**Kick-off: table-top robot arm**

Training centres and small assembly shops want a six-axis articulated arm that bolts to a bench. We sell it with a gripper and a Tower of Hanoi puzzle, which it plays unattended at exhibitions. Plan for 100 sets a year.

**Targets**
- Payload 3 kg, gripper included, with its centre within 50 mm of the flange centre. Reach from shoulder axis to tool flange: at least 650 mm.
- The base turns at least ±150°. Half a turn, stretched and loaded, takes at most 1.2 s. Taught points repeat within 0.1 mm.
- Everything on the table: at most 32 kg. Bolted footprint of the arm: within 220 x 220 mm; connectors may overhang behind.
- Dry, dusty halls, 5 to 35 °C, eight hours a day. Wiring lasts five years.
- Nothing drops when power fails. Every axis survives an overrun at full speed.
- No motor cable hangs where a hand can catch it. The whole travel is usable with the gripper connected.
- The puzzle takes a 50 N push from a hand.

**Given interfaces**
- Table: M8 threads, one pair 95 mm ahead of the arm's axis and 144 apart, one pair 60 behind and 60 apart. Four M5 studs for the puzzle, 74 x 140 mm, centred 409 ahead and 241 to the right.
- Arm foot: four M10 on a 120 mm square, as on our other stands.
- Tool flange: ISO 9409-1-40-4-M6.
- Existing cabinet: 220 V single-phase, 1 kVA, six AC servo drives, 24 V, air at 5 bar.

**Cost**
Build cost below €7,000 a set, with tooling spread over two years.

**Shop**
We mill, turn, weld, paint and assemble. Regular suppliers offer moulding, forging, extrusion, castings, sheet work, printing, rubber and catalogue drives.

## Design

**What 3 kg at full stretch asks**

I set 340 mm from shoulder to elbow, 322 to the wrist centre and 93 to the flange: 755 mm in all. The worst static case is the arm stretched level. With estimated link masses, the shoulder (J2) holds 9.81 x (3.2 x 0.17 + 4.5 x 0.38 + 2.3 x 0.59 + 1.8 x 0.70 + 3 x 0.805) = 71 N m. The same sum gives 27 N m at the elbow (J3) and 5 N m at the wrist bend (J5).

For the base (J1) the load is inertia, about 4.4 kg m² stretched. At 210°/s that is 30 J, which a stop must absorb.

**Gears without backlash**

A planetary gearbox with 3 arc minutes of play would leave 0.66 mm at 755 mm, against a target of 0.1. So every joint gets a housed strain wave reducer, whose crossed roller bearing also carries the next link.

| Axis | Motor | Reducer | Rated, N m | Static load, N m |
|---|---|---|---|---|
| J1 | 400 W | size 25, 100:1 | 87 | inertia only |
| J2 | 400 W | size 25, 100:1 | 87 | 71 |
| J3 | 200 W | size 20, 100:1 | 40 | 27 |
| J4 | 100 W | size 17, 80:1 | 18 | 5 |
| J5 | 50 W | size 14, 80:1 | 7.8 | 5 |
| J6 | 50 W | size 14, 50:1 | 5.4 | 1.5 |

A standard size 25 unit is rated at about 67 N m, too little for J2, so J1 and J2 take the high-torque series of the same outside size. The motor gives 1.27 x 100 x 0.7 = 89 N m through it. J1 and J2 use the same size of drive, which keeps the parts list short.

Each motor has a spring-applied brake. At J2 it holds 1.3 x 100 = 130 N m against 71.

**One beam beside the joints**

A forked upper arm would need a second cheek of some 2 kg and a second bearing at each end. The crossed rollers make both unnecessary, so the upper arm is one flat beam on one side. The drives go in from that side before the beam closes it.

The price is twist. The beam's middle lies 92 mm beside the forearm, so 11.6 kg beyond the elbow twists it with 10.5 N m. At the waist it is 81 wide and 32 deep with 5 mm walls. As a closed box its torsion constant is 4 x (76 x 27)² x 5 / 206 = 409,000 mm⁴. An open tray of the same walls has about 5,600. The box is worth its core.

**Castings for the hollow links, printing for the covers**

Milled from solid, the turret would start as a 9 kg block and end near 2 kg, with a cavity behind its rim that cutters reach badly. At 100 a year a sand pattern is affordable and a die is not. Base, turret, upper arm, elbow housing and wrist carrier are sand cast in A356-T6 round cores. They have drafted walls, and every seat, pilot and motor window is milled.

The forearm tube and wrist body are round and open at their ends, so they are turned from 6061-T6. The tool flange is 7075-T6, because tools are bolted to it again and again.

Six covers are printed in PA12. Six injection moulds spread over 200 sets would work against the cost aim.

**A wrist that stays narrow**

With its motor in line, J5 would stick out 156 mm from the forearm's middle. I lay the motor across the carrier and drive the wrist by a toothed belt over 105 mm; the cover then ends at 96 mm. The belt has 94 teeth of 3 mm: 2 x 105 + 24 x 3 = 282 mm. The input shaft runs in two ball bearings of its own, which keep the belt's pull off the wave generator. The motor plate slides in slots to tension the belt.

**Wires that roll round the joints**

With solid-shaft motors, hollow-shaft reducers would need an offset motor and a belt at every joint. Instead, a power loom and a signal loom lie as rolling loops round J1 to J4, between a printed guide and a printed liner. At J1 the loop's radius is 22.4 mm. A jacketed 6.3 mm cable would bend at 3.6 times its diameter, and that breaks wires. I leave the jacket off, so that each strand, 2.3 mm at most, bends by itself at 8 diameters or more.

The looms come in four lengths, joined by latched plugs under the covers. The J6 leads leave the carrier in a free loop and enter the wrist close to the J5 axis, where they mostly twist. Two 4 mm air tubes and the gripper's switch lead run outside, tied to the arm.

**Stopping an overrun**

At J1 a hardened 10 mm pin in the turret meets a soft steel tongue on the base. They touch at 180 − asin(9.25/62) = 171.4°, just past the working ±170°. The tongue, 8.5 thick and 12 high, yields at 12 x 8.5² / 4 x 355 / 13.2 = 5.8 kN. Over about 5 mm that takes the 30 J. If the drive pushes on at its peak of 157 N m, or 2.5 kN at the pin, it takes 8 to 9 mm. The rotor's energy comes on top, and has to be worked out before the test. The tongue is replaced from outside.

J2 and J3 have blocks with polyurethane pads that meet lugs on the barrels. J5 has a sleeved screw. J4 and J6 turn more than a full circle and have no stop.

**Table, foot and puzzle**

The foot's M10 square and the table's M8 threads don't match, so a 190 x 180 x 16 mounting plate lies between them. Its rear table bolts lie under the foot, so the plate goes down first. Two dowels bring the arm back to its place.

The farthest peg needs 496 mm of the 662 to the wrist centre, with the tool pointing down and the disc lifted clear. A bought pneumatic gripper carries two forked fingers. The lower one enters a notch across the disc's underside, so the disc lies on it and doesn't depend on friction. A 10 mm aluminium peg, 94 high, sees 50 x 94 / 92 = 51 MPa at its tapped foot under the hand push.

**Assembly and service**

Except for J5, each drive is built on the bench round a turned adapter with seal and O-rings, then pushed in as one unit. Links go on from the base outward. At J2, J3 and J4 the loom plugs pass their open ways first, the slit grommets follow, then the drive. A motor is therefore changed together with its reducer; only J5's comes out alone. A diamond pin clocks each link, and notches or dimples mark its zero.

**Check against the brief**

- Payload: motors and gears met, 71 of 87 N m at J2. The roller bearings' moment rating is still to be confirmed. Friction in the gripper holds 2 x 0.7 x 20 N, or 2.9 kg, at rest, so parts near the limit have no reserve in fast moves. In these forks they would also sit about 100 mm off the flange axis, beyond the brief's 50 mm, so with this gripper the need is missed. They need short fingers that reach under them, and a bracket laid out anew to bring the load's centre within 50 mm.
- Reach: met, 755 mm against 650. Base travel: met, ±170° against ±150°.
- Half turn: 180/210 + 0.10 = 0.96 s without the rotor's inertia; to be tested.
- Repeatability: to be tested.
- Mass: met by estimate as modelled, 28 of 32 kg, of which the six drives are 12.1. The arm's parts that are still to be designed must fit into the other 4.
- Footprint: met, 190 x 180 mm within 220 x 220.
- Dust, temperature, eight-hour duty and five-year wiring: to be tested. The J6 encoder is estimated to get 4.79 V of the 4.75 it needs, which is thin: the 5 V pair, 0.14 mm² from the elbow on, must get thicker, or its supply be set higher at the cabinet.
- Holding without power: met on all six axes; J2's brake has the least reserve, 130 N m against 71. Missed at the gripper, which has no spring, so its grip depends on the cabinet's valve and air. The gripper must give way to one that a spring closes and air opens, on a valve that vents without power; the spring's force has to be worked out.
- Overrun: to be tested on J1, J2, J3 and J5. Missed on J4 and J6, which rely on the encoders' turn counts. Both need less than half a turn each way and stops outside the joint, clear of the air tubes and sized for their own energy, since a pin like J1's finds no room inside.
- No loose motor cable: missed. The J6 loop has 460 mm free behind the wrist. A hollow arm on the carrier must take the leads to the J5 axis, into a covered coil there; this widens the wrist.
- Whole travel with the gripper connected: missed as laid. The air tubes suit the puzzle's moves and need longer loops for the rest.
- Hand push: met, 51 MPa at the peg and about 25 in the posts, where 6061-T6 yields at about 240. So that no foot lifts, the M5 screws and the table's studs must hold at least 3 kN. That takes 0.2 x 3 x 5 = 3 N m, more than fingers can turn on a round 12 mm post, so each post has two flats for a 10 mm spanner. It is turned onto its stud first, then its top screw is tightened, both to 3.5 N m. The pegs' screws get the same torque on the bench, with each peg held in soft jaws.
- Unwatched play: the same hand can be struck by the arm with up to 30 J, so every set includes a floor-standing screen for exhibitions. It closes off the table all round, 2 m high and at least 1.5 m from the arm's axis; arm and disc sweep 0.89 m, with the wrist bent so that the disc's edge points outward. Its door switch lies in series with the pendant's stop button, and only the pendant starts the arm again. From the door, a hand at 1.6 m/s needs 0.61 / 1.6 = 0.38 s to the arm. J2 on its way down takes longest to brake, 3.14 x 4.4 / (130 - 71) = 0.23 s without the rotor's inertia, which leaves at most 0.15 s for switch and brake to act; the whole stop is to be timed.
- Table and foot interfaces: met. The plate's holes lie 95 mm ahead, 144 apart, and 60 behind, 60 apart; the foot's lie on a 120 mm square, and the puzzle's posts on 74 x 140, centred 409 ahead and 241 to the right. Tool flange: to be tested, since screw wells leave only six lands of its 25 mm recess, which is 4 mm deep. The 1 kVA supply is to be tested, since the motors total 1.2 kW and can't all run at full power.
- Cost: not costed. Sand castings, printed covers and shared drives serve it; the exhibition screen has to be counted in. Parts, work and tooling must be priced against the €7,000 before release.

Still to be designed are the short fingers with their bracket, the gripper that a spring closes, the stops of J4 and J6, the covered way for the J6 leads, the longer air tubes and the exhibition screen with its door. The model below has none of them yet, and all of them hold up its release.

design.py (build123d, millimetres) builds the pieces and their assembly, and ends with product, the parts list, where each made piece names the folder of its shop programs. Its other words: bodies: what moves as one, the first standing still; joins: how the copies of a body hold; joints: a tree, each at 0 in the pose drawn; couples: gears, screws, belts and cables; cables: drawn only; order: each copy with the way it comes from, and how far; show: about six seconds of the product at work; stands: false if it is held, hung or bolted down; mounted: what a wall, door or bench holds; yearly: how many are made in a year; spec: the ratings, loads, sizes and flows of such a product; drives: what moves each axis; tools: tool points with their payload; tolerances: datums, sizes and fits that matter, by piece. Part 1 of 5:

FILE: design.py
"""Six-axis table-top robot arm, 3 kg, with its gripper and the puzzle that it plays."""

import functools
import math
from typing import NamedTuple

from build123d import *


# ---------------------------------------------------------------- Skeleton and pose
SHOULDER_Z = 290
UPPER_ARM = 340
FOREARM = 322
BASE_TURN = 38  # the base's front, from the plane of the arm
ARM_RISE = 53
FOREARM_DROP = 54.5

# ---------------------------------------------------------------- Fits and threads
FIT = 0.04  # play of a pilot, off the shaft
UNIT_FIT = 0.02  # the h7 pilots of motors and reducers, near their low limit
PRESS = 0.09
PIN_PRESS = 0.02  # off the hole of a dowel
RUN = 0.05  # radial gap inside bought units
LEAD_IN = 0.5
EDGE_BREAK = 0.4  # on cut edges that a hand meets
DRAFT = 1.5
PITCH = {3: 0.5, 4: 0.7, 5: 0.8, 6: 1, 8: 1.25, 10: 1.5}
TAP_DRILL = {3: 2.5, 4: 3.3, 5: 4.2, 6: 5, 8: 6.8, 10: 8.5}
CLEAR = {3: 3.4, 4: 4.5, 5: 5.5, 6: 6.6, 8: 9, 10: 11}
CAP_HEAD = {3: (5.5, 2.5), 4: (7, 3), 5: (8.5, 4), 6: (10, 5), 8: (13, 6), 10: (16, 8)}  # ISO 4762: head, key
BUTTON_HEAD = {3: (5.7, 1.65, 2), 4: (7.6, 2.2, 2.5), 5: (9.5, 2.75, 3), 6: (10.5, 3.3, 4)}  # ISO 7380: head, height, key
DRILL_POINT, SPOT_FACE = 140, 2
CORD, GROOVE_W, GROOVE_DEPTH = 1.5, 2.2, 1.1  # O-rings and their face grooves


class Gear(NamedTuple):
    """A housed cup-type strain wave unit. z = 0 is the motor side of its flange, and +z points to the output."""
    size: int
    flange_d: float
    flange_t: float
    body_d: float
    length: float
    pilot_d: float
    cup_d: float
    output_d: float
    output_t: float
    centre_d: float
    flange_screws: tuple  # thread, circle, count, first angle
    output_screws: tuple
    output_pin: tuple  # radius, angle
    ring_d: float
    grams: int


class Frame(NamedTuple):
    """A servo motor's flange size, with what goes on its shaft. z = 0 is the flange face, and +z points along the shaft."""
    width: float
    corner_d: float
    flange_t: float
    pilot_d: float
    pilot_h: float
    screws: tuple
    shaft_d: float
    shaft_l: float
    end_screw: int
    key: tuple  # width, length, start, depth of the seat
    sleeve_d: float
    hub_start: float
    washer: tuple  # diameter, thickness
    seal: tuple  # outside diameter, width
    adapter_t: float
    ring_d: float
    rotor_d: float
    brake_l: float
    encoder_l: float
    plug: tuple  # height, width, length


class Motor(NamedTuple):
    frame: Frame
    watts: int
    newton_metres: float
    brake_newton_metres: float
    length: float
    grams: int


GEAR_25 = Gear(25, 107, 10, 86, 46, 67, 63, 73, 16, 20, (5, 96, 8, 22.5), (8, 42, 8, 22.5), (30, 0), 72, 1500)
GEAR_20 = Gear(20, 93, 10, 72, 38, 56, 51, 58, 14, 14, (5, 82, 8, 22.5), (6, 32, 8, 22.5), (23, 0), 62, 980)
GEAR_17 = Gear(17, 79, 8, 63, 37, 48, 43, 49.5, 12, 10, (4, 71, 6, 0), (5, 27, 6, 0), (19, 30), 54, 680)
GEAR_14 = Gear(14, 73, 7, 56, 34, 38, 35, 42.5, 11, 11, (4, 65, 6, 0), (4, 23, 6, 30), (15, 0), 46, 520)
FRAME_60 = Frame(60, 80, 6, 50, 3, (4, 70, 4, 45), 14, 30, 5, (5, 12, 16, 3), 18, 14, (22, 2.5), (30, 6), 16, 53, 32, 30, 24, (9, 9, 18))
FRAME_40 = Frame(40, 54, 5, 30, 2.5, (3, 46, 4, 45), 8, 25, 3, (3, 8, 15, 1.8), 12, 11, (14, 1.5), (20, 4), 12, 33, 20, 22, 18, (8, 7.5, 14))
MOTOR_400 = Motor(FRAME_60, 400, 1.27, 1.3, 120, 1700)
MOTOR_200 = Motor(FRAME_60, 200, 0.64, 1.3, 100, 1300)
MOTOR_100 = Motor(FRAME_40, 100, 0.32, 0.32, 88, 650)
MOTOR_50 = Motor(FRAME_40, 50, 0.16, 0.32, 80, 530)
GEAR_PILOT_H, OUTPUT_PROUD, SPIGOT_H = 2, 0.5, 3
ADAPTER_SPIGOT = {25: (84, 5), 20: None, 17: (60, 3), 14: (56, 3)}  # diameter, height; size 20 centres on its rim
DOWEL, FOOT_DOWEL = (4, 8), (6, 16)  # diameter, length
DIAMOND = (3.2, 6)  # the diagonals of the four flats on a link dowel's head
DIAMOND_PLAY = 0.03  # off that head; with it, its two lands of 1.2 let the hole lie 0.05 nearer to the pilot or further from it
FOOT_DOWEL_SLOT = (9, 6.05)  # the foot's second dowel only clocks it, in a slot that points to the first
ZERO_MARK = (3, 5, 1)  # width, length, depth of the notches that line up across each joint at its zero

# ---------------------------------------------------------------- Hard stops
# J1: the stretched arm brings 30 J at full speed. A hardened pin in the turret meets a soft steel tongue, which bends at 6 kN and takes that in 5 mm
# (in 8, if the drive pushes on); the pin's seat sees 105 MPa. The tongue is screwed to the outside of the base, and is renewed from there.
STOP_PIN, STOP_PIN_PROUD, STOP_BOSS, J1_STOP_R = (10, 40), 10, (22, 39), 62
TONGUE_T, TONGUE_H, TONGUE_NOSE_R, TONGUE_ROOT_R, TONGUE_PLATE, TONGUE_SCREW_Y = 8.5, 12, 58.5, 2.5, (56, 8), 22
STOP_SEAT_X, STOP_SEAT_W, STOP_SEAT_STEP, STOP_NOTCH_W = -77, 60, 2.5, 26
# J2 (22 J) and J3 (7 J): a block on the upper arm, with a polyurethane pad on each flank of its nose, meets a lug outside the barrel, clear of the looms.
STOP_BLOCK_L, STOP_BLOCK_H, STOP_NOSE_W, STOP_FLANK, STOP_BLOCK_SCREWS = 32, 20, 15, 18, (9, 24)
STOP_PAD_L, STOP_PAD_T, LUG_BACK_SLOPE = 14, 12, 15
# J5: a cap screw with a polyurethane sleeve stretched over its head meets the wrist body.
STOP_SCREW, STOP_THREAD_L, BUFFER_D, BUFFER_BORE = (5, 8), 9.5, 12, 8

# ---------------------------------------------------------------- Looms and their ways
# A loom has no jacket: its strands (twisted threes and pairs of fine-wire cores in ETFE, greased) lie loose, and in the rolling loops each bends by itself, at 8 diameters or more.
STRANDS = {"base": ((2.3, 6, 2), (2.3, 6, 1.6)), "arm": ((1.8, 5, 2), (2.3, 5, 1.6)), "forearm": ((0, 4, 1.8), (0, 4, 1.6))}  # the middle one, how many lie round it, those
LOOM_D = {"base": (6.3, 5.5), "arm": (5.8, 5.5), "forearm": (4.4, 3.9)}  # over the strands: power, signal
LARGE_LEAD_D, SMALL_LEAD_D, ENCODER_LEAD_D = 4.6, 4.2, 3.2
POWER_CONNECTOR, WRIST_CONNECTOR, SIGNAL_CONNECTOR = (31, 8.5, 25), (16, 8.5, 25), (18, 6, 16)  # width, height, mated length
LARGE_WAY, SMALL_WAY = (35, 13), (26, 9.4)  # slots that let a loom's plug through
GROMMET_T, GROMMET_GRIP, GROMMET_SLIT, TIE_BEHIND, LOOM_SQUEEZE, LOOM_APART = 6, 0.3, 0.6, 1.9, 0.3, {"base": 5, "arm": 4.5, "forearm": 4}
GUIDE_PROUD, GUIDE_EDGE, LINER_T, LINER_PLAY, LINER_NOTCH_H = 1, 2.5, (1.2, 1), 0.1, 15
LINER_SLIT_W, LINER_SLIT_CORNER, LINER_SLIT_DEPTH = 16, 3, {"base": 27, "elbow": 19, "forearm": 16}
CLIP_W, CLIP_T, CLIP_REACH, CLIP_THREAD_L = 8, 1, 8, 7
WAY_LIP, BELL_R, BELL_H, BELL_WALL = 1.5, 30, 15, 2  # where the J6 leads pass a cover, two lips keep the grommet, and a bell mouth eases their bend
EARTH_SCREW, EARTH_THREAD_L = (4, 6), 6.5


def adapter_flange_t(gear, frame):
    return frame.adapter_t - (ADAPTER_SPIGOT[gear.size] or (0, 0))[1]


def seat_behind_output(gear, frame):
    """From a reducer's output face back to the ledge that its adapter lies on."""
    return gear.length + adapter_flange_t(gear, frame)


# ---------------------------------------------------------------- Plate, foot and base: z from the table, +x to the base's front
PLATE_BACK, PLATE_FRONT, PLATE_W, PLATE_T = -76, 114, 180, 16
FOOT_W, FOOT_T, FOOT_CORNER, FOOT_BOLTS, FOOT_BORE = 150, 10, 15, 120, 100
FOOT_NOTCH_W, FOOT_NOTCH_DEPTH, FOOT_EDGE = 48, 3, 3
BASE_R, BASE_BOTTOM, BASE_TOP, SEAM_CHAMFER = 72, PLATE_T + FOOT_T, 211.5, 1
BASE_WALL, BASE_FLANGE_T, BASE_MOUTH_R, BASE_CIRCLE, BASE_BORE_R = 5.5, 13, 46, 122, 68
J1_FACE = 213
BASE_LEDGE, BASE_LEDGE_T = J1_FACE - seat_behind_output(GEAR_25, FRAME_60), 10
BOSS_X, BOSS_W, BOSS_BOTTOM, BOSS_TOP, BOSS_CORNER, BOSS_BLEND = -81, 102, 40, 186, 5, 7
WINDOW_W, WINDOW_BOTTOM, WINDOW_TOP = 88, 52, 174
TAB_X, TAB_W, TAB_T, TAB_BOTTOM, BASE_CLIP_Y, BASE_CLIP_Z = -58, 44, 11, 113, 16, 130  # it hangs from the ledge, and the looms are clipped to it
BASE_EARTH, EARTH_SEAT = (TAB_BOTTOM + 5, 0), (12, 1.5)
TONGUE_Z = BASE_TOP - TONGUE_H
GASKET_T, BOX_T, BOX_PAD_T, BOX_PAD_H = 1, 4, 14, 94
BOX_SCREW_Y, BOX_SCREW_EDGE = 42, 5.5
SOCKET_Y, SOCKET_Z = 25, 129
SOCKET_L, SOCKET_W, SOCKET_H, SOCKET_FLANGE_L, SOCKET_FLANGE_T = 73, 43, 27, 93, 4  # heavy-duty connector, size 10B
SOCKET_SCREWS, SOCKET_CUTOUT, HOOD_H, HOOD_SKIRT, HOOD_TAPER, HOOD_PANEL = (32, 83), (35, 65), 38, 14, 4, (26, 12, 0.6)
INSERT_PROUD, CODING_PIN, CODING_SPOTS = 8, (4, 12), [(12, 24), (-12, -24)]
BOARD_W, BOARD_H, BOARD_T, BOARD_Z, BOARD_SCREWS, BOARD_PLUG = 82, 38, 1.6, 73, (72, 30), (20, 9)
BOARD_POST_D, BOARD_POST_H = 7, 14
CELL_Y, CELL_HOLDER_HOLE = -7, (23.25, 6, 2.65)  # the AA holder's two fixing holes: x, y, diameter
CELL_WINDOW, CELL_LID, CELL_LID_SCREWS = (62, 22), (78, 29), 70  # the cell is changed from outside, with the power on

# ---------------------------------------------------------------- Turret: origin where J1 and J2 cross
TURRET_BOTTOM = J1_FACE - SHOULDER_Z
TURRET_WAIST_R, BARREL_R, NEAR_FACE = 68.5, 70, -75
TURRET_FAR, TURRET_WALL, TURRET_FLOOR_T, TURRET_MOUTH_R, RIM_T, LEDGE_T = 72, 6, 12, 49, 9, 9
TURRET_TAPER_Y = 22  # from here the barrel narrows to its cover
TURRET_PAD_R, TURRET_PAD_Z, TURRET_HATCH_D, LID_T = 36, 71, 58, 2
J2_FACE = -94
TURRET_LEDGE = J2_FACE + seat_behind_output(GEAR_25, FRAME_60)
J2_LUG_R, J2_LUGS = 83, ((-42.5, -55), (187.5, 203))  # the angles of each lug's face and heel
J1_LOOM_R, J2_WAY_R, J2_LOOM_R, J2_LOOM_ANGLE, WAY_CHAMFER = 49.5, 56, 57.5, 45, 1.5  # where the looms pass floor and ledge
TURRET_COVER = (60, 59, 26, 108)  # radius at the rim and at the top, height, screw circle
COVER_WALL, COVER_LUG_T, NOTCH_D = 2.5, 3, 7

# ---------------------------------------------------------------- Upper arm: origin on J2 in the outer face, +z inward
ARM_FACE, ARM_T, ARM_EDGE = -108, 32, 3
ARM_SHOULDER_R, ARM_ELBOW_R, ARM_FLANK_R = 71, 56, 600
ARM_WALL, ARM_FLOOR, ARM_ROOM_R, ARM_HOLLOW_X = 5, 9, (65, 51), (45, 305)  # a closed box between a ring-shaped room round each reducer
ARM_LOOM_R, ARM_CLIP_ANGLE, ARM_EARTH_X, ARM_PAD_Z, ARM_PAD_R, ARM_PILLAR_R = (58, 45.5), 45, 52, 10.5, 6, 8
J3_FACE, ARM_MOUTH = -90, (52.5, 13)  # the elbow's room is bored at its mouth: radius, depth
J2_STOP_R, J2_STOP_ANGLE, J3_STOP_R = 73, 20, 60  # where the stop blocks' noses end
TIE_MOUNTS = [(40, 7), (306, 3)]
TIE_MOUNT, TIE_R, BUNDLE_LIFT = (10, 20, 3), 4.5, 7.5  # the three tubes lie in a triangle

# ---------------------------------------------------------------- Elbow and forearm: origin on J3, +x along the forearm
ELBOW_R, ELBOW_FAR, ELBOW_WALL, ELBOW_MOUTH_R = 58, 54, 4, 45
NOSE_R, NOSE_X, NOSE_COLLAR_R, NOSE_COLLAR_W = 50, 60, 51.5, 9
NOSE_ROOM_X, NOSE_BORE, NOSE_CORE_D, NOSE_WAY_L = 42, 66, 62, 12
ELBOW_LEDGE = J3_FACE + seat_behind_output(GEAR_20, FRAME_60)
J3_LUG_R, J3_LUG_ANGLE = 68, 9.5  # to each side of the forearm
J3_LOOM_R, LEDGE_NOTCH = 49.7, (ELBOW_R - ELBOW_WALL - 0.25, 21, 5.5)  # the notch's reach, width and corners
ELBOW_COVER = (57, 54, 18, 103)
TUBE_R, TUBE_END, RING_START = 48, 141, 141.5
TUBE_GUARD_R, TUBE_FLANGE_T, TUBE_CIRCLE, J4_LOOM_R, RING_RELIEF = 46, 10, 76, 40.3, (46.6, 9)
J4_FACE = 169
TUBE_SEAT = J4_FACE - seat_behind_output(GEAR_17, FRAME_40)

# ---------------------------------------------------------------- Wrist carrier, in the forearm's frame
COLLAR_START, COLLAR_END, NECK_R, NECK_BLEND = 160, 168, 35.5, 9
COLLAR_SPIGOT_H, COLLAR_ROOM_R, COLLAR_ROOM_X, WEB_T, NECK_BORE = 4, 44, 165, 8, 40
BELT_CENTRES = 105
MOTOR_X = FOREARM - BELT_CENTRES
CHEEK_MOTOR_R, CHEEK_WRIST_R, CHEEK_FLANK_R, CHEEK_OUT, CHEEK_IN = 35, 40, 140, -70, -42
CARRIER_FAR, CARRIER_TAPER_Y, CARRIER_WALL, CARRIER_PARTITION = 47, 20, 4, -54
DUCT_W, DUCT_Y, DUCT_GROMMET_X = 34, 38.3, 178
WEB_BOSS = (10, 2)  # for the earth screw
HATCH_X = MOTOR_X + CHEEK_MOTOR_R + 1
J5_FACE, J5_STOP_R, J5_STOP_PAD = -30, 43, 10
SLIDE_Y, SLIDE_T, SLIDE_W, SLIDE_FROM, SLIDE_TO, SLIDE_TRAVEL = -62.5, 3, 42, -21, 54, 1.5  # J5 motor plate, from the motor's axis
SLIDE_SCREWS, SLIDE_BLOCK, SLIDE_BOLT_H, SLIDE_GAP = [(27, 16.5), (43, 16.5), (27, -16.5), (43, -16.5)], (5, 12, 9.5), 5.8, 3
SLIDE_WINDOW = (SLIDE_TO - SLIDE_BLOCK[0] - 16, SLIDE_TO - SLIDE_BLOCK[0]), (-6, 6)  # room for the adjuster's head and nut to turn
BELT_COVER_H, BELT_COVER_BEVEL, BELT_PANEL = 25.5, (10, 14), (14, 1.5)  # the raised panel: how far inside the rim, how high
BELT_GASKET_T, BELT_GASKET_W = 0.5, 3.5
CARRIER_COVER = (28, 27, 9, 46)
CAP_T, CAP_HUB_D, BEARING_688, BEARING_FLANGE = 6, 24, (8, 16, 5), (18, 1.1)
BEARING_SEAT_D = BEARING_688[1] - 0.01  # M7
BEARING_FLANGE_GAP = 0.3  # under the inner bearing's flange, so that the two bearings always meet each other first
SHAFT_COLLAR = (10.5, -2, -1)  # diameter, from, to
PULLEY_TEETH, PULLEY_D, PULLEY_L, PULLEY_BOSS, BELT_W, BELT_T = 24, 22.2, 12, 2, 6, 1.3  # HTD 3M
PULLEY_Z = SHAFT_COLLAR[1] - 2 * BEARING_688[2]
CAP_HUB_L, CAP_FLOOR = -PULLEY_Z - BEARING_FLANGE[1], SHAFT_COLLAR[1] - BEARING_FLANGE[1] - BEARING_FLANGE_GAP  # the two bearings' flanges take the hub between them

# ---------------------------------------------------------------- Wrist body and tool flange: origin at the wrist centre, +z up
WRIST_R, WRIST_BOTTOM, WRIST_TOP = 39, -57, 22
WRIST_POCKET, WRIST_FLAT_Y, WRIST_FLAT_Z, WRIST_HATCH_D, WRIST_WEB_T, WRIST_BORE_DEPTH = 42, 28, -20, 32, 5, 9.5
PLUG_WAY_W, PLUG_WAY_TOP = 21, 48.5  # the J6 plugs lie open to the far side until the side cover goes on
J6_FACE = -80
WRIST_LEDGE = J6_FACE + seat_behind_output(GEAR_14, FRAME_40)
WRIST_COVER_TOP, WRIST_COVER_SCREWS = 56, [(x, y) for x in (-29, 29) for y in (-16, 16)]
SIDE_COVER, SIDE_COVER_SCREWS, LEAD_WAY_Z, WRIST_EARTH = (52, 19), [(-21.5, -13), (21.5, 15)], -4.5, (-17, 14)  # width, height; places as x, z
FLANGE_R, FLANGE_TAPER_R, FLANGE_SKIRT_Z, FLANGE_SHOULDER, FLANGE_FACE, FLANGE_ROOM_R = 33.5, 32, -58, -86, -93, 29.5
ISO_D, ISO_CIRCLE, ISO_RECESS, ISO_RECESS_DEPTH, ISO_PIN = 50, 40, 25, 4, 6  # ISO 9409-1-40-4-M6; the J6 screws' wells leave six lands of the recess

# ---------------------------------------------------------------- Gripper: origin in the flange face, +x along the fingers
BRACKET_DISC_T, BRACKET_T, BRACKET_W, BRACKET_BOTTOM = 8, 6, 46, -65
GRIPPER_SCREWS, GRIPPER_SCREW_Z = 10, -38
GRIPPER_L, GRIPPER_W, GRIPPER_H, GRIPPER_Z = 24, 34, 52, -45
JAW_L, JAW_H, JAW_OFFSET, JAW_STROKE, JAW_SCREW_Y = 7, 12, 10, 4, 8
FINGER_X, FINGER_W, FINGER_BACK_T = BRACKET_T / 2 + GRIPPER_L + JAW_L, 26, 5
UPPER_FINGER, LOWER_FINGER, FORK_SLOT = (98, 4), (88, 6), 14  # length, thickness
FINGER_LEAD_IN = (16, 5)  # the lower finger's tips taper, and turn a disc's notch into line
UPPER_TONGUE = -12.5  # its underside, from the jaw's middle
PAD_X, PAD_T, PAD_PROUD, PAD_PLAY = (30, 80), 1, 0.5, 0.2  # a rubber pad is let into each finger's gripping face
PAD_SEAT_X, PAD_SEAT_DEPTH = (PAD_X[0] - PAD_PLAY, PAD_X[1] + PAD_PLAY), PAD_T - PAD_PROUD

# ---------------------------------------------------------------- Puzzle stand, square to the base
PEG_X, PEG_PITCH, PEG_D, PEG_H = 100, 130, 10, 94  # the middle peg lies PEG_X ahead of the flange
STAND_L, STAND_W, STAND_T, POST_D, POST_H, POST_SPAN = 138, 370, 6, 12, 126, (74, 140)
POST_FLATS = (10, 96, 106)  # across, from, to: for the spanner that tightens a post on its stud; high up, where a push bends it little
DISC_LARGE, DISC_SMALL, DISC_H, DISC_BORE, DISC_NOTCH = 93, 62, 26, 12, (32, 14)
DISC_BOTTOM = GRIPPER_Z + JAW_OFFSET + UPPER_TONGUE - PAD_PROUD - DISC_H  # as it is held
LOWER_TONGUE = DISC_BOTTOM + DISC_NOTCH[1] - PAD_PROUD - LOWER_FINGER[1] - GRIPPER_Z + JAW_OFFSET


# ================================================================ Places
def polar(r, degrees):
    return r * math.cos(math.radians(degrees)), r * math.sin(math.radians(degrees))


def ring(d, count, first=0):
    return [polar(d / 2, first + 360 * k / count) for k in range(count)]


def grid(w, h, x=0, y=0):
    return [(x + i * w / 2, y + j * h / 2) for i in (-1, 1) for j in (-1, 1)]


def up(z):
    return Plane.XY.offset(z)


def down(z):
    return Plane((0, 0, z), (1, 0, 0), (0, 0, -1))


def near(y, x=0):
    """Looks toward -y; its own axes are x and z."""
    return Plane((x, y, 0), (1, 0, 0), (0, -1, 0))


def far(y, x=0):
    return Plane((x, y, 0), (1, 0, 0), (0, 1, 0))


def ahead(x):
    """Looks toward +x; its own axes are -z and y."""
    return Plane((x, 0, 0), (0, 0, -1), (1, 0, 0))


def behind(x):
    """Looks toward -x; its own axes are z and y."""
    return Plane((x, 0, 0), (0, 0, 1), (-1, 0, 0))


def way(place, direction=(0, 0, 1)):
    return [round(v, 5) for v in (place * Pos(*direction)).position - place.position]


ON_BASE = Rot(0, 0, BASE_TURN)
ON_BOX = ON_BASE * Plane((BOSS_X - GASKET_T, 0, 0), (0, -1, 0), (-1, 0, 0)).location
ON_TURRET = Pos(0, 0, SHOULDER_Z)
ON_ARM = ON_TURRET * Rot(0, -ARM_RISE, 0) * far(ARM_FACE).location
ARM_STOPS = [Rot(0, 0, -J2_STOP_ANGLE) * Pos(J2_STOP_R, 0, ARM_T), Pos(UPPER_ARM - J3_STOP_R, 0, ARM_T) * Rot(0, 0, 180)]
ON_FOREARM = ON_TURRET * Rot(0, -ARM_RISE, 0) * Pos(UPPER_ARM, 0, 0) * Rot(0, ARM_RISE + FOREARM_DROP, 0)
ON_TUBE = ON_FOREARM * ahead(0).location
ON_SLIDE = ON_FOREARM * near(SLIDE_Y, MOTOR_X).location
ON_WRIST = ON_FOREARM * Pos(FOREARM, 0, 0) * Rot(0, -FOREARM_DROP, 0)
ON_FLANGE = ON_WRIST * Rot(0, 0, BASE_TURN)
ON_TOOL = ON_FLANGE * Pos(0, 0, FLANGE_FACE)
TOOL_Z = ON_TOOL.position.Z
ON_STAND = ON_TOOL * Pos(PEG_X, 0, -TOOL_Z)


class Drive(NamedTuple):
    name: str
    gear: Gear
    motor: Motor
    ratio: int
    case: Location  # the reducer's housing
    output: Location
    motor_at: Location


def drive(name, gear, motor, ratio, case_face, output_face, motor_at=None):
    """case_face, output_face: the reducer's output face, as each of the two links holds it."""
    case, output = (face * Pos(0, 0, -gear.length) for face in (case_face, output_face))
    return Drive(name, gear, motor, ratio, case, output, motor_at or case * Pos(0, 0, -motor.frame.adapter_t))


J1 = drive("J1", GEAR_25, MOTOR_400, 100, ON_BASE * Pos(0, 0, J1_FACE) * Rot(0, 0, 180), Pos(0, 0, J1_FACE))
J2 = drive("J2", GEAR_25, MOTOR_400, 100, ON_TURRET * near(J2_FACE).location, ON_ARM * down(J2_FACE - ARM_FACE).location)
J3 = drive("J3", GEAR_20, MOTOR_200, 100, ON_FOREARM * near(J3_FACE).location * Rot(0, 0, 180), ON_ARM * Pos(UPPER_ARM, 0, 0) * down(J3_FACE - ARM_FACE).location)
J4 = drive("J4", GEAR_17, MOTOR_100, 80, ON_TUBE * Pos(0, 0, J4_FACE) * Rot(0, 0, 180), ON_TUBE * Pos(0, 0, J4_FACE))
J5 = drive("J5", GEAR_14, MOTOR_50, 80, ON_FOREARM * far(J5_FACE, FOREARM).location, ON_WRIST * far(J5_FACE).location, ON_SLIDE)
J6 = drive("J6", GEAR_14, MOTOR_50, 50, ON_WRIST * down(J6_FACE).location, ON_FLANGE * down(J6_FACE).location)
J6 = J6._replace(motor_at=J6.motor_at * Rot(0, 0, -90))  # its plugs face the side cover
DRIVES = (J1, J2, J3, J4, J5, J6)


# ================================================================ Holes
class Holes(NamedTuple):
    """A set of like holes; the face looks out of the metal. kind: drill, ream, tap or seat (flat-bottomed)."""
    kind: str
    face: Plane
    spots: list
    d: float
    depth: float
    through: bool = True

    @property
    def drill_depth(self):
        """To the end of the full diameter."""
        if self.through or self.kind not in ("tap", "ream"):
            return self.depth
        return self.depth + (2 * PITCH[self.d] if self.kind == "tap" else 1)

    def places(self, lift=0):
        return [self.face.location * Pos(x, y, lift) for x, y in self.spots]


def bolt_circle(kind, face, screws, depth, through=True, d=None):
    thread, circle, count, first = screws
    return Holes(kind, face, ring(circle, count, first), d or (thread if kind == "tap" else CLEAR[thread]), depth, through)


def pin_place(j):
    """Where a reducer's output takes its dowel; z looks into the link."""
    return j.output * Pos(*polar(*j.gear.output_pin), j.gear.length)


def link_pin(j, frame):
    """The tight hole for that dowel, in the link that lies in this frame"""
    return Holes("ream", Plane(frame.inverse() * pin_place(j) * Rot(180, 0, 0)), [(0, 0)], DOWEL[0] - PIN_PRESS, DOWEL[1] / 2, False)


def zero_mark(face, r, angle, centre=(0, 0)):
    """A half-round notch in the rim of a round face"""
    width, length, depth = ZERO_MARK
    x, y = polar(r + width / 2 - depth, angle)
    return Holes("seat", face, [(centre[0] + x, centre[1] + y)], width, length, False)


def zero_dimple(face, spot):
    return Holes("seat", face, [spot], ZERO_MARK[0], ZERO_MARK[2], False)


def earth_hole(face, spot):
    return Holes("tap", face, [spot], EARTH_SCREW[0], EARTH_THREAD_L, False)


def dog_bone_flank(r0, r1, length, flank_r):
    """Centre of the hollow flank that touches both round ends."""
    a, b = r0 + flank_r, r1 + flank_r
    x = (a * a - b * b + length * length) / (2 * length)
    return x, math.sqrt(a * a - x * x)


BOLTS = Holes("drill", up(BASE_BOTTOM), grid(FOOT_BOLTS, FOOT_BOLTS), CLEAR[10], FOOT_T)
FOOT_SPOTS, PLATE_PINS, BASE_PIN = ring(BASE_CIRCLE, 6, 30), ring(BASE_CIRCLE, 2), polar(BASE_CIRCLE / 2, 60)
FOOT_PIN_PROUD = FOOT_DOWEL[1] - FOOT_T + 0.5
PLATE_HOLES = {
    "foot": Holes("tap", up(PLATE_T), BOLTS.spots, 10, PLATE_T),
    "table": Holes("drill", up(PLATE_T), [(95, 72), (95, -72), (-60, 30), (-60, -30)], CLEAR[8], PLATE_T),
    "table seats": Holes("seat", up(PLATE_T), [(-60, 30), (-60, -30)], 15, 9, False),
    "pin": Holes("ream", up(PLATE_T), PLATE_PINS[:1], FOOT_DOWEL[0], FOOT_PIN_PROUD + 1, False),
}
PLATE_SLOT_FACE = Plane((*PLATE_PINS[1], PLATE_T), (1, 0, 0), (0, 0, 1))
FOOT_HOLES = {
    "bolts": BOLTS,
    "bolt seats": Holes("seat", up(BASE_BOTTOM), BOLTS.spots, 18, 4, False),
    "base": Holes("drill", down(PLATE_T), FOOT_SPOTS, CLEAR[6], FOOT_T),
    "base seats": Holes("seat", down(PLATE_T), FOOT_SPOTS, 11, 6.5, False),
    "pins": Holes("ream", up(BASE_BOTTOM), [*PLATE_PINS, BASE_PIN], FOOT_DOWEL[0] - PIN_PRESS, FOOT_T),
}
BOX_SPOTS = [(y, z) for y in (-BOX_SCREW_Y, BOX_SCREW_Y) for z in (BOSS_BOTTOM + BOX_SCREW_EDGE, BOSS_TOP - BOX_SCREW_EDGE)]
BASE_HOLES = {
    "foot": Holes("tap", down(BASE_BOTTOM), FOOT_SPOTS, 6, BASE_FLANGE_T),
    "drive": bolt_circle("tap", up(BASE_LEDGE), GEAR_25.flange_screws, BASE_LEDGE_T),
    "box": Holes("tap", behind(BOSS_X), [(z, y) for y, z in BOX_SPOTS], 4, 8.5, False),
    "pin": Holes("ream", down(BASE_BOTTOM), [(BASE_PIN[0], -BASE_PIN[1])], FOOT_DOWEL[0], FOOT_PIN_PROUD + 1, False),
    "clips": Holes("tap", behind(TAB_X), [(BASE_CLIP_Z, side * BASE_CLIP_Y) for side in (-1, 1)], 3, CLIP_THREAD_L, False),
    "earth seat": Holes("seat", behind(TAB_X), [BASE_EARTH], *EARTH_SEAT, False),
    "earth": earth_hole(behind(TAB_X + EARTH_SEAT[1]), BASE_EARTH),
    "zero": zero_mark(up(BASE_TOP), BASE_R, 90),
    "tongue": Holes("tap", behind(STOP_SEAT_X), [(TONGUE_Z + TONGUE_H / 2, side * TONGUE_SCREW_Y) for side in (-1, 1)], 6, 14),
}
TONGUE_HOLES = Holes("drill", behind(-TONGUE_PLATE[1]), [(TONGUE_H / 2, side * TONGUE_SCREW_Y) for side in (-1, 1)], CLEAR[6], TONGUE_PLATE[1])
BOX_HOLES = {
    "base": Holes("drill", up(BOX_T), BOX_SPOTS, CLEAR[4], BOX_T),
    "sockets": Holes("tap", up(BOX_PAD_T), [p for side in (-1, 1) for p in grid(*SOCKET_SCREWS, side * SOCKET_Y, SOCKET_Z)], 4, 9.5, False),
    "board": Holes("tap", down(-BOARD_POST_H), grid(*BOARD_SCREWS, 0, -BOARD_Z), 3, 5.5, False),
    "earth": earth_hole(down(0), (0, -SOCKET_Z - 40)),
    "lid": Holes("tap", up(BOX_T), [(side * CELL_LID_SCREWS / 2, BOARD_Z + CELL_Y) for side in (-1, 1)], 3, BOX_T),
}
TURRET_HOLES = {
    "output": bolt_circle("drill", down(TURRET_BOTTOM), GEAR_25.output_screws, TURRET_FLOOR_T),
    "output seats": bolt_circle("seat", up(TURRET_BOTTOM + TURRET_FLOOR_T), GEAR_25.output_screws, SPOT_FACE, False, 14),
    "pin": link_pin(J1, ON_TURRET),
    "stop pin": Holes("ream", down(TURRET_BOTTOM), [(J1_STOP_R, 0)], STOP_PIN[0] - PIN_PRESS, STOP_PIN[1] - STOP_PIN_PROUD, False),
    "drive": bolt_circle("tap", near(TURRET_LEDGE), GEAR_25.flange_screws, LEDGE_T),
    "earth": earth_hole(far(TURRET_FAR), (0, -TURRET_MOUTH_R - 4.3)),
    "J1 zero": zero_mark(down(TURRET_BOTTOM), BASE_R, -90),
    "J2 zero": zero_mark(near(NEAR_FACE), BARREL_R, 180),
    "cover": Holes("tap", far(TURRET_FAR), ring(TURRET_COVER[3], 4, 45), 3, 6, False),
    "lid": Holes("tap", up(TURRET_PAD_Z), ring(TURRET_HATCH_D + 7, 4, 45), 3, 7, False),
}
ARM_CLIPS = [Pos(x, 0, ARM_PAD_Z) * Rot(0, 0, toward + side * turning * ARM_CLIP_ANGLE - 90) * Pos(0, r - CLIP_REACH, 0)
             for side in (1, -1) for x, toward, turning, r in zip((0, UPPER_ARM), (0, 180), (1, -1), ARM_LOOM_R)]  # the power loom's two, then the signal loom's
ARM_DRAFT = ARM_T * math.tan(math.radians(1))
ARM_HOLES = {
    "shoulder": bolt_circle("drill", down(0), GEAR_25.output_screws, J2_FACE - ARM_FACE),
    "shoulder seats": bolt_circle("seat", down(0), GEAR_25.output_screws, 8, False, 14),
    "elbow": bolt_circle("drill", Plane((UPPER_ARM, 0, 0), (1, 0, 0), (0, 0, -1)), GEAR_20.output_screws, J3_FACE - ARM_FACE),
    "elbow seats": bolt_circle("seat", Plane((UPPER_ARM, 0, 0), (1, 0, 0), (0, 0, -1)), GEAR_20.output_screws, 6, False, 10.5),
    "shoulder pin": link_pin(J2, ON_ARM),
    "elbow pin": link_pin(J3, ON_ARM),
    "stops": Holes("tap", up(ARM_T), [tuple((place * Pos(x, 0, 0)).position)[:2] for place in ARM_STOPS for x in STOP_BLOCK_SCREWS], 8, 17, False),
    "clips": Holes("tap", up(ARM_PAD_Z), [tuple(place.position)[:2] for place in ARM_CLIPS], 3, CLIP_THREAD_L, False),
    "earth": earth_hole(up(ARM_PAD_Z), (ARM_EARTH_X, 0)),
    "J2 zero": zero_mark(up(ARM_T), ARM_SHOULDER_R - ARM_DRAFT, 180),
    "J3 zero": zero_mark(up(ARM_T), ARM_ELBOW_R - ARM_DRAFT, -90, (UPPER_ARM, 0)),
}
STOP_BLOCK_HOLES = Holes("drill", up(STOP_BLOCK_H), [(x, 0) for x in STOP_BLOCK_SCREWS], CLEAR[8], STOP_BLOCK_H)
TUBE_SCREWS, TUBE_PIN = (6, TUBE_CIRCLE, 4, 45), [(J4_LOOM_R, 0)]
ELBOW_HOLES = {
    "drive": bolt_circle("tap", near(ELBOW_LEDGE), GEAR_20.flange_screws, LEDGE_T),
    "tube": bolt_circle("tap", ahead(NOSE_X), TUBE_SCREWS, 11.5, False),
    "pin": Holes("ream", ahead(NOSE_X), TUBE_PIN, DOWEL[0], DOWEL[1] / 2 + 1, False),
    "earth": earth_hole(far(ELBOW_FAR), (0, ELBOW_MOUTH_R + 4.3)),
    "zero": zero_mark(near(NEAR_FACE), ELBOW_R, 90),
    "cover": Holes("tap", far(ELBOW_FAR), ring(ELBOW_COVER[3], 4, 45), 3, 6, False),
}
TUBE_HOLES = {
    "elbow": bolt_circle("drill", down(NOSE_X), TUBE_SCREWS, TUBE_FLANGE_T),
    "elbow seats": bolt_circle("seat", up(TUBE_SEAT), TUBE_SCREWS, TUBE_SEAT - NOSE_X - TUBE_FLANGE_T, False, 10.5),
    "drive": bolt_circle("tap", up(TUBE_SEAT), GEAR_17.flange_screws, 9.5, False),
    "pin": Holes("ream", down(NOSE_X), TUBE_PIN, DOWEL[0] - PIN_PRESS, DOWEL[1] / 2, False),
    "zero": zero_mark(up(TUBE_END), TUBE_R, 90),
}
CAP_COVER_SPOTS = [polar(33.5, side * 95) for side in (-1, 1)]
CHEEK_COVER_SPOTS = [(-31, 0), (9, 29.5), (9, -29.5), (46, 25.5), (46, -25.5)]  # from the motor's axis
J5_RECESS_Y = J5_FACE - GEAR_14.length + GEAR_14.flange_t
CARRIER_HOLES = {
    "output": bolt_circle("drill", behind(J4_FACE), GEAR_17.output_screws, WEB_T + SPOT_FACE),
    "output seats": bolt_circle("seat", ahead(J4_FACE + WEB_T + SPOT_FACE), GEAR_17.output_screws, SPOT_FACE, False, 9.5),
    "drive": bolt_circle("tap", near(J5_RECESS_Y, FOREARM), GEAR_14.flange_screws, 8.5, False),
    "slide": Holes("tap", near(SLIDE_Y, MOTOR_X), SLIDE_SCREWS, 3, 6.5, False),
    "belt cover": Holes("tap", near(CHEEK_OUT, MOTOR_X), CHEEK_COVER_SPOTS, 3, 6, False),
    "buffer": Holes("tap", far(CHEEK_IN + J5_STOP_PAD, FOREARM), [(-J5_STOP_R, 0)], STOP_SCREW[0], STOP_THREAD_L, False),
    "cover": Holes("tap", far(CARRIER_FAR, MOTOR_X), ring(CARRIER_COVER[3], 2, 90), 3, 6, False),
    "pin": link_pin(J4, ON_FOREARM),
    "earth": earth_hole(ahead(J4_FACE + WEB_T + SPOT_FACE + WEB_BOSS[1]), (0, 0)),
    "J4 zero": zero_mark(behind(COLLAR_START), TUBE_R, 90),
    "J5 zero": zero_dimple(ahead(FOREARM + CHEEK_WRIST_R), (0, CHEEK_IN - ZERO_MARK[0])),
}
SLIDE_HOLES = {
    "motor": bolt_circle("tap", up(SLIDE_T), FRAME_40.screws, SLIDE_T),
    "bolt": Holes("tap", ahead(SLIDE_TO), [(-SLIDE_BOLT_H, 0)], 3, SLIDE_BLOCK[0]),
}
CAP_HOLES = {
    "flange": bolt_circle("drill", down(-CAP_T), GEAR_14.flange_screws, CAP_T),
    "belt cover": Holes("tap", down(-CAP_T), CAP_COVER_SPOTS, 3, CAP_T),
}
SHAFT_ENDS = (PULLEY_Z - PULLEY_L + OUTPUT_PROUD, FRAME_40.shaft_l - FRAME_40.adapter_t)
SHAFT_HOLES = {
    "inner": Holes("tap", up(SHAFT_ENDS[1]), [(0, 0)], 3, 7, False),
    "outer": Holes("tap", down(SHAFT_ENDS[0]), [(0, 0)], 3, 7, False),
}
SHAFT_KEYS = (FRAME_40.key[2] - FRAME_40.adapter_t, SHAFT_ENDS[0] + 2)  # where each key starts
WRIST_HOLES = {
    "output": bolt_circle("drill", near(J5_FACE), GEAR_14.output_screws, -J5_FACE - WRIST_POCKET / 2),
    "output seats": bolt_circle("seat", far(-WRIST_POCKET / 2), GEAR_14.output_screws, -J5_FACE - WRIST_POCKET / 2 - WRIST_WEB_T, False, 7.5),
    "drive": bolt_circle("tap", down(WRIST_LEDGE), GEAR_14.flange_screws, 10.1, False),
    "cover": Holes("tap", up(WRIST_TOP), WRIST_COVER_SCREWS, 3, 6, False),
    "side cover": Holes("tap", far(WRIST_FLAT_Y), [(x, -z) for x, z in SIDE_COVER_SCREWS], 3, 6, False),
    "earth": earth_hole(far(WRIST_FLAT_Y), (WRIST_EARTH[0], -WRIST_EARTH[1])),
    "pin": link_pin(J5, ON_WRIST),
    "J5 zero": zero_dimple(near(-WRIST_R), (0, -CHEEK_WRIST_R - ZERO_MARK[0] / 2)),
    "J6 zero": zero_mark(down(WRIST_BOTTOM), WRIST_R, -90),
}
ISO_SCREWS = (6, ISO_CIRCLE, 4, 45)
FLANGE_HOLES = {
    "output": bolt_circle("drill", down(FLANGE_FACE), GEAR_14.output_screws, J6_FACE - FLANGE_FACE),
    "output seats": bolt_circle("seat", down(FLANGE_FACE), GEAR_14.output_screws, J6_FACE - FLANGE_FACE - WRIST_WEB_T, False, 7.5),
    "tool": bolt_circle("tap", down(FLANGE_FACE), ISO_SCREWS, J6_FACE - FLANGE_FACE),
    "pin": Holes("ream", down(FLANGE_FACE), [(ISO_CIRCLE / 2, 0)], ISO_PIN, 7, False),
    "output pin": link_pin(J6, ON_FLANGE),
    "zero": zero_mark(up(FLANGE_SKIRT_Z), FLANGE_R, 90),
}
GRIPPER_SPOTS = grid(GRIPPER_SCREWS, GRIPPER_SCREWS, GRIPPER_SCREW_Z)
BRACKET_HOLES = {
    "flange": bolt_circle("drill", up(0), ISO_SCREWS, BRACKET_DISC_T),
    "pin": Holes("ream", up(0), [(ISO_CIRCLE / 2, 0)], ISO_PIN - PIN_PRESS, BRACKET_DISC_T),
    "gripper": Holes("drill", behind(-BRACKET_T / 2), GRIPPER_SPOTS, CLEAR[3], BRACKET_T),
}
GRIPPER_HOLES = Holes("tap", behind(BRACKET_T / 2), GRIPPER_SPOTS, 3, 7.5, False)
PORT_HOLES = Holes("tap", far(GRIPPER_W / 2), [(10, -GRIPPER_Z - 18), (21, -GRIPPER_Z - 6)], 5, 5, False)
JAW_HOLES = Holes("tap", ahead(JAW_L), [(0, -JAW_SCREW_Y), (0, JAW_SCREW_Y)], 3, 6, False)
FINGER_HOLES = Holes("drill", behind(0), JAW_HOLES.spots, CLEAR[3], FINGER_BACK_T)
PEG_SPOTS = [(0, k * PEG_PITCH) for k in (-1, 0, 1)]
STAND_HOLES = Holes("drill", up(STAND_T), grid(*POST_SPAN) + PEG_SPOTS, CLEAR[5], STAND_T)
POST_FOOT_HOLE = Holes("tap", down(0), [(0, 0)], 5, 8, False)  # for a stud in the table


def adapter_holes(gear, frame):
    return {"flange": bolt_circle("drill", up(0), gear.flange_screws, adapter_flange_t(gear, frame)),
            "motor": bolt_circle("tap", down(-frame.adapter_t), frame.screws, 2 * frame.screws[0] - 0.2, False)}


def output_holes(gear):
    return bolt_circle("tap", up(gear.length), gear.output_screws, gear.output_t - 2.5)


def shaft_end_hole(frame):
    return Holes("tap", up(frame.shaft_l), [(0, 0)], frame.end_screw, 2.4 * frame.end_screw)


def rod_end_hole(length):
    return Holes("tap", up(length), [(0, 0)], 5, 8, False)


# ================================================================ Features that several pieces use
STANDING = (Align.CENTER, Align.CENTER, Align.MIN)


def outline(points, plane=Plane.XY):
    """A closed sketch. A third number rounds that corner, or chamfers it if it is negative."""
    with BuildSketch(plane) as sketch:
        Polygon(*[p[:2] for p in points], align=None)
        for x, y, *edge in points:
            if any(edge):
                corner = sketch.vertices().sort_by_distance((x, y))[0]
                fillet(corner, edge[0]) if edge[0] > 0 else chamfer(corner, -edge[0])
    return sketch.sketch


def turn(points, at=Plane.XY, mode=Mode.ADD):
    """Revolves an outline of (radius, height) about the plane's normal."""
    revolve(outline(points, Plane(at.origin, at.x_dir, -at.y_dir)), Axis(at.origin, at.z_dir), mode=mode)


def rod(d, start, end, at=Plane.XY, spots=((0, 0),), mode=Mode.ADD):
    with Locations(*[at.location * Pos(x, y, min(start, end)) for x, y in spots]):
        Cylinder(d / 2, abs(end - start), align=STANDING, mode=mode)


def block(xs, ys, zs, corner=0, at=Plane.XY, mode=Mode.ADD):
    """A block between these limits, with its upright edges rounded."""
    edge = (corner,) if corner else ()
    sketch = outline([(xs[0], ys[0], *edge), (xs[1], ys[0], *edge), (xs[1], ys[1], *edge), (xs[0], ys[1], *edge)], at.offset(zs[0]))
    extrude(sketch, zs[1] - zs[0], dir=at.z_dir, mode=mode)


def about(width, middle=0):
    return middle - width / 2, middle + width / 2


def bore(d, depth, face, mode=Mode.SUBTRACT):
    """A pilot bore with its lead-in."""
    turn([(0, 0), (d / 2 + LEAD_IN, 0), (d / 2, -LEAD_IN), (d / 2, -depth), (0, -depth)], face, mode)


def spigot(d, face):
    turn([(0, 0), ((d - FIT) / 2, 0), ((d - FIT) / 2, SPIGOT_H, -LEAD_IN), (0, SPIGOT_H)], face)


def flat_face(part, plane):
    """The largest face of a piece that lies in this plane."""
    return part.faces().filter_by(plane).filter_by(lambda face: abs(plane.to_local_coords(face.center()).Z) < 0.01).sort_by(SortBy.AREA)[-1]


def break_edges(part, *planes):
    chamfer([edge for plane in planes for edge in flat_face(part, plane).edges()], EDGE_BREAK)


def drill(*sets):
    for holes in sets:
        r, deep = holes.d / 2, holes.drill_depth
        core = TAP_DRILL[holes.d] / 2 if holes.kind == "tap" else r - 0.1
        points = [(0, 0), (r, 0), (r, -holes.depth)]
        if deep > holes.depth:
            points += [(core, -holes.depth), (core, -deep), (0, -deep - core / math.tan(math.radians(DRILL_POINT / 2)))]
        else:
            points += [(0, -holes.depth)]
        with BuildPart(mode=Mode.PRIVATE) as tool:
            turn(points)
        with Locations(*holes.places()):
            add(tool.part, mode=Mode.SUBTRACT)


def dog_bone(r0, r1, length, flank_r, inset=0, plane=Plane.XY):
    """Two round ends joined by hollow flanks."""
    centre = Vector(*dog_bone_flank(r0, r1, length, flank_r))
    end = Vector(length, 0)
    a, b = centre.normalized() * (r0 - inset), end + (centre - end).normalized() * (r1 - inset)
    waist = Vector(centre.X, centre.Y - flank_r - inset)
    flip = lambda p: Vector(p.X, -p.Y)
    with BuildSketch(plane) as sketch:
        with BuildLine():
            ThreePointArc(a, (inset - r0, 0), flip(a))
            ThreePointArc(flip(a), flip(waist), flip(b))
            ThreePointArc(flip(b), (length + r1 - inset, 0), b)
            ThreePointArc(b, waist, a)
        make_face()
    return sketch.sketch


def slot(size, face):
    with BuildSketch(face) as sketch:
        SlotOverall(*size)
    return sketch.sketch

def stop_lug(corners, reach, front):
    """A lug on the outside of a barrel, flush with its face; its back slopes toward the barrel"""
    back = NEAR_FACE + STOP_BLOCK_H
    with BuildPart(mode=Mode.PRIVATE) as lug:
        extrude(outline(corners, near(front)), -front, dir=(0, 1, 0))
        turn([(0, front), (reach + 1, front), (reach + 1, back), (0, back + (reach + 1) * math.tan(math.radians(LUG_BACK_SLOPE)))], far(0), Mode.INTERSECT)
    return lug.part


# The faces in which the looms' ways begin; each way runs along its face's x, and the face's y points away from the joint's axis
J1_WAY = Plane((-J1_LOOM_R, 0, TURRET_BOTTOM + TURRET_FLOOR_T), (0, 1, 0), (0, 0, 1))
J2_WAY = Plane(near(TURRET_LEDGE).location * Rot(0, 0, J2_LOOM_ANGLE - 90) * Pos(0, J2_WAY_R, 0))
J3_WAY = Plane(near(ELBOW_LEDGE).location * Rot(0, 0, 90) * Pos(0, J3_LOOM_R, 0))
J4_WAY = Plane((0, J4_LOOM_R, NOSE_X), (1, 0, 0), (0, 0, 1))
NOSE_WAY, DUCT_WAY = (Plane((x, y, 0), (0, 0, -1), (1, 0, 0)) for x, y in ((NOSE_X, J4_LOOM_R), (COLLAR_START - COLLAR_SPIGOT_H, DUCT_Y)))


# ================================================================ Plate, foot and base
def make_mounting_plate():
    with BuildPart() as plate:
        block((PLATE_BACK, PLATE_FRONT), about(PLATE_W), (0, PLATE_T), 2)
        drill(*PLATE_HOLES.values())
        extrude(slot(FOOT_DOWEL_SLOT, PLATE_SLOT_FACE), -PLATE_HOLES["pin"].depth, mode=Mode.SUBTRACT)
    return plate.part


def foot_sketch():
    with BuildSketch(up(PLATE_T)) as sketch:
        RectangleRounded(FOOT_W, FOOT_W, FOOT_CORNER)
        with PolarLocations(FOOT_W / 2 - FOOT_NOTCH_DEPTH + 8, 4):
            RectangleRounded(16, FOOT_NOTCH_W, 7, mode=Mode.SUBTRACT)
    return sketch.sketch


def make_foot():
    with BuildPart() as foot:
        extrude(foot_sketch(), FOOT_T)
        fillet(foot.edges().group_by(Axis.Z)[-1], FOOT_EDGE)
        bore(FOOT_BORE, FOOT_T, up(BASE_BOTTOM))
        drill(*FOOT_HOLES.values())
    return foot.part


def base_outside(bottom=BASE_BOTTOM, top=BASE_TOP, back=BOSS_X):
    """The column and its connector boss. The mould parts at y = 0."""
    lean = BOSS_W / 2 * math.tan(math.radians(1))
    with BuildPart() as outside:
        rod(2 * BASE_R, bottom, top)
        side = [(BOSS_BOTTOM, BOSS_W / 2, BOSS_CORNER), (BOSS_TOP, BOSS_W / 2, BOSS_CORNER), (BOSS_TOP + lean, 0)]
        extrude(outline(side + [(z, -y, r) for z, y, r in side[1::-1]] + [(BOSS_BOTTOM - lean, 0)], behind(0)), -back, dir=(-1, 0, 0))
        fillet([e for e in outside.edges(Select.NEW) if e.center().X < -BOSS_W / 4], BOSS_BLEND)
        crown, edge = STOP_SEAT_X - STOP_SEAT_STEP, STOP_SEAT_W / 2  # the seat of the stop's tongue
        side = [(-BASE_R / 2, edge), (crown + edge * math.tan(math.radians(DRAFT)), edge, 1)]
        extrude(outline(side + [(crown, 0)] + [(x, -y, *r) for x, y, *r in side[::-1]], up(BOSS_TOP - 1)), top - BOSS_TOP + 1, dir=(0, 0, 1))
    return outside.part


def base_room(top=BASE_LEDGE):
    """What the core leaves free; top: that of the ledge"""
    r, ledge_bore = BASE_R - BASE_WALL, ADAPTER_SPIGOT[25][0] / 2
    floor, ledge = BASE_BOTTOM + BASE_FLANGE_T, BASE_LEDGE - BASE_LEDGE_T
    with BuildPart() as window:  # the looms rise through it, past the ledge
        block((WINDOW_BOTTOM, WINDOW_TOP), about(WINDOW_W), (BASE_R / 2 + 8, 10 - BOSS_X), 4, behind(0))
        rod(-2 * TAB_X - 1, ledge, top, mode=Mode.SUBTRACT)
    with BuildPart() as room:
        turn([(0, 0), (BASE_MOUTH_R, 0), (BASE_MOUTH_R, floor), (r, floor, 2), (r, ledge, 4), (ledge_bore, ledge), (ledge_bore, top),
              (r, top, 2), (r, BASE_TOP + 10), (0, BASE_TOP + 10)])
        add(window.part)
        block((TAB_BOTTOM, ledge + 4), about(TAB_W), (-TAB_T, 0), 4, behind(TAB_X), Mode.SUBTRACT)
    return room.part


def seam(face):
    """The bright chamfer on each side of the J1 seam."""
    turn([(BASE_R - SEAM_CHAMFER, 0), (BASE_R + 1, -SEAM_CHAMFER - 1), (BASE_R + 2 + SEAM_CHAMFER, 0)], face, Mode.SUBTRACT)


def make_base():
    with BuildPart() as base:
        add(base_outside())
        turn([(0, BASE_BOTTOM), ((FOOT_BORE - FIT) / 2, BASE_BOTTOM), ((FOOT_BORE - FIT) / 2, BASE_BOTTOM - SPIGOT_H, -LEAD_IN), (0, BASE_BOTTOM - SPIGOT_H)])
        add(base_room(), mode=Mode.SUBTRACT)
        bore(2 * BASE_BORE_R, BASE_TOP - BASE_LEDGE, up(BASE_TOP))
        seam(up(BASE_TOP))
        bore(ADAPTER_SPIGOT[25][0], BASE_LEDGE_T, up(BASE_LEDGE))
        block((BOSS_X, STOP_SEAT_X), about(BOSS_W), (TONGUE_Z, BASE_TOP), mode=Mode.SUBTRACT)
        block((BOSS_X, 0), about(STOP_NOTCH_W), (TONGUE_Z, BASE_TOP), mode=Mode.SUBTRACT)
        drill(*BASE_HOLES.values())
    return base.part


def make_stop_tongue():
    """x = 0 lies on its seat"""
    (width, thickness), length = TONGUE_PLATE, -STOP_SEAT_X - TONGUE_NOSE_R
    side = [(-thickness, width / 2, 2), (0, width / 2, -LEAD_IN), (0, TONGUE_T / 2, TONGUE_ROOT_R), (length, TONGUE_T / 2, 1.5)]
    with BuildPart() as tongue:
        extrude(outline(side + [(x, -y, edge) for x, y, edge in side[::-1]]), TONGUE_H, dir=(0, 0, 1))
        drill(TONGUE_HOLES)
    return tongue.part


def make_connector_box():
    """z = 0 lies on the gasket; y is the height above the table."""
    with BuildPart() as box:
        block(about(BOSS_W), (BOSS_BOTTOM, BOSS_TOP), (0, BOX_T), BOSS_CORNER)
        block(about(BOSS_W - 4), about(BOX_PAD_H, SOCKET_Z), (BOX_T, BOX_PAD_T), 3)
        rod(BOARD_POST_D, -BOARD_POST_H, 0, spots=grid(*BOARD_SCREWS, 0, BOARD_Z))
        for side in (-1, 1):
            block(about(SOCKET_CUTOUT[0], side * SOCKET_Y), about(SOCKET_CUTOUT[1], SOCKET_Z), (0, BOX_PAD_T), 4.5, mode=Mode.SUBTRACT)
        block(about(CELL_WINDOW[0]), about(CELL_WINDOW[1], BOARD_Z + CELL_Y), (0, BOX_T), 4.5, mode=Mode.SUBTRACT)
        drill(*BOX_HOLES.values())
    return box.part


def make_battery_lid():
    with BuildPart() as lid:
        block(about(CELL_LID[0]), about(CELL_LID[1], BOARD_Z + CELL_Y), (0, LID_T), 4)
        rod(CLEAR[3], 0, LID_T, spots=BOX_HOLES["lid"].spots, mode=Mode.SUBTRACT)
    return lid.part


def make_box_gasket():
    with BuildPart() as gasket:
        block(about(BOSS_W), (BOSS_BOTTOM, BOSS_TOP), (0, GASKET_T), BOSS_CORNER)
        block(about(WINDOW_W), (WINDOW_BOTTOM, WINDOW_TOP), (0, GASKET_T), 4, mode=Mode.SUBTRACT)
        rod(CLEAR[4], 0, GASKET_T, spots=BOX_SPOTS, mode=Mode.SUBTRACT)
    return gasket.part


def make_battery_board():
    with BuildPart() as board:
        block(about(BOARD_W), about(BOARD_H), (0, BOARD_T))
        rod(3.2, 0, BOARD_T, spots=grid(*BOARD_SCREWS), mode=Mode.SUBTRACT)
        x, y, d = CELL_HOLDER_HOLE
        rod(d, 0, BOARD_T, spots=[(-x, CELL_Y + y), (x, CELL_Y - y)], mode=Mode.SUBTRACT)
    return board.part


# ================================================================ Turret
def turret_outside(bottom=TURRET_BOTTOM, front=NEAR_FACE, back=TURRET_FAR, top=TURRET_PAD_Z):
    """The mould parts at x = 0."""
    with BuildPart() as outside:
        turn([(0, bottom), (BASE_R, bottom), (BASE_R, TURRET_BOTTOM + 3), (TURRET_WAIST_R, -25), (TURRET_WAIST_R - 4, 0), (0, 0)])
        turn([(0, front), (BARREL_R, front), (BARREL_R, TURRET_TAPER_Y, 150), (TURRET_COVER[0], TURRET_FAR - 4, 20), (TURRET_COVER[0], back), (0, back)], far(0))
        rod(2 * TURRET_PAD_R, 0, top)
        fillet([e for e in outside.edges(Select.NEW) if e.center().Z > BARREL_R / 2], 0.9)
        for face, heel in J2_LUGS:
            x, z = polar(J2_LUG_R, heel)
            add(stop_lug([(0, 0), (*polar(J2_LUG_R, face), 1), (x, z, 3), (0, z - abs(x) * math.tan(math.radians(DRAFT)))], J2_LUG_R, front))
    return outside.part
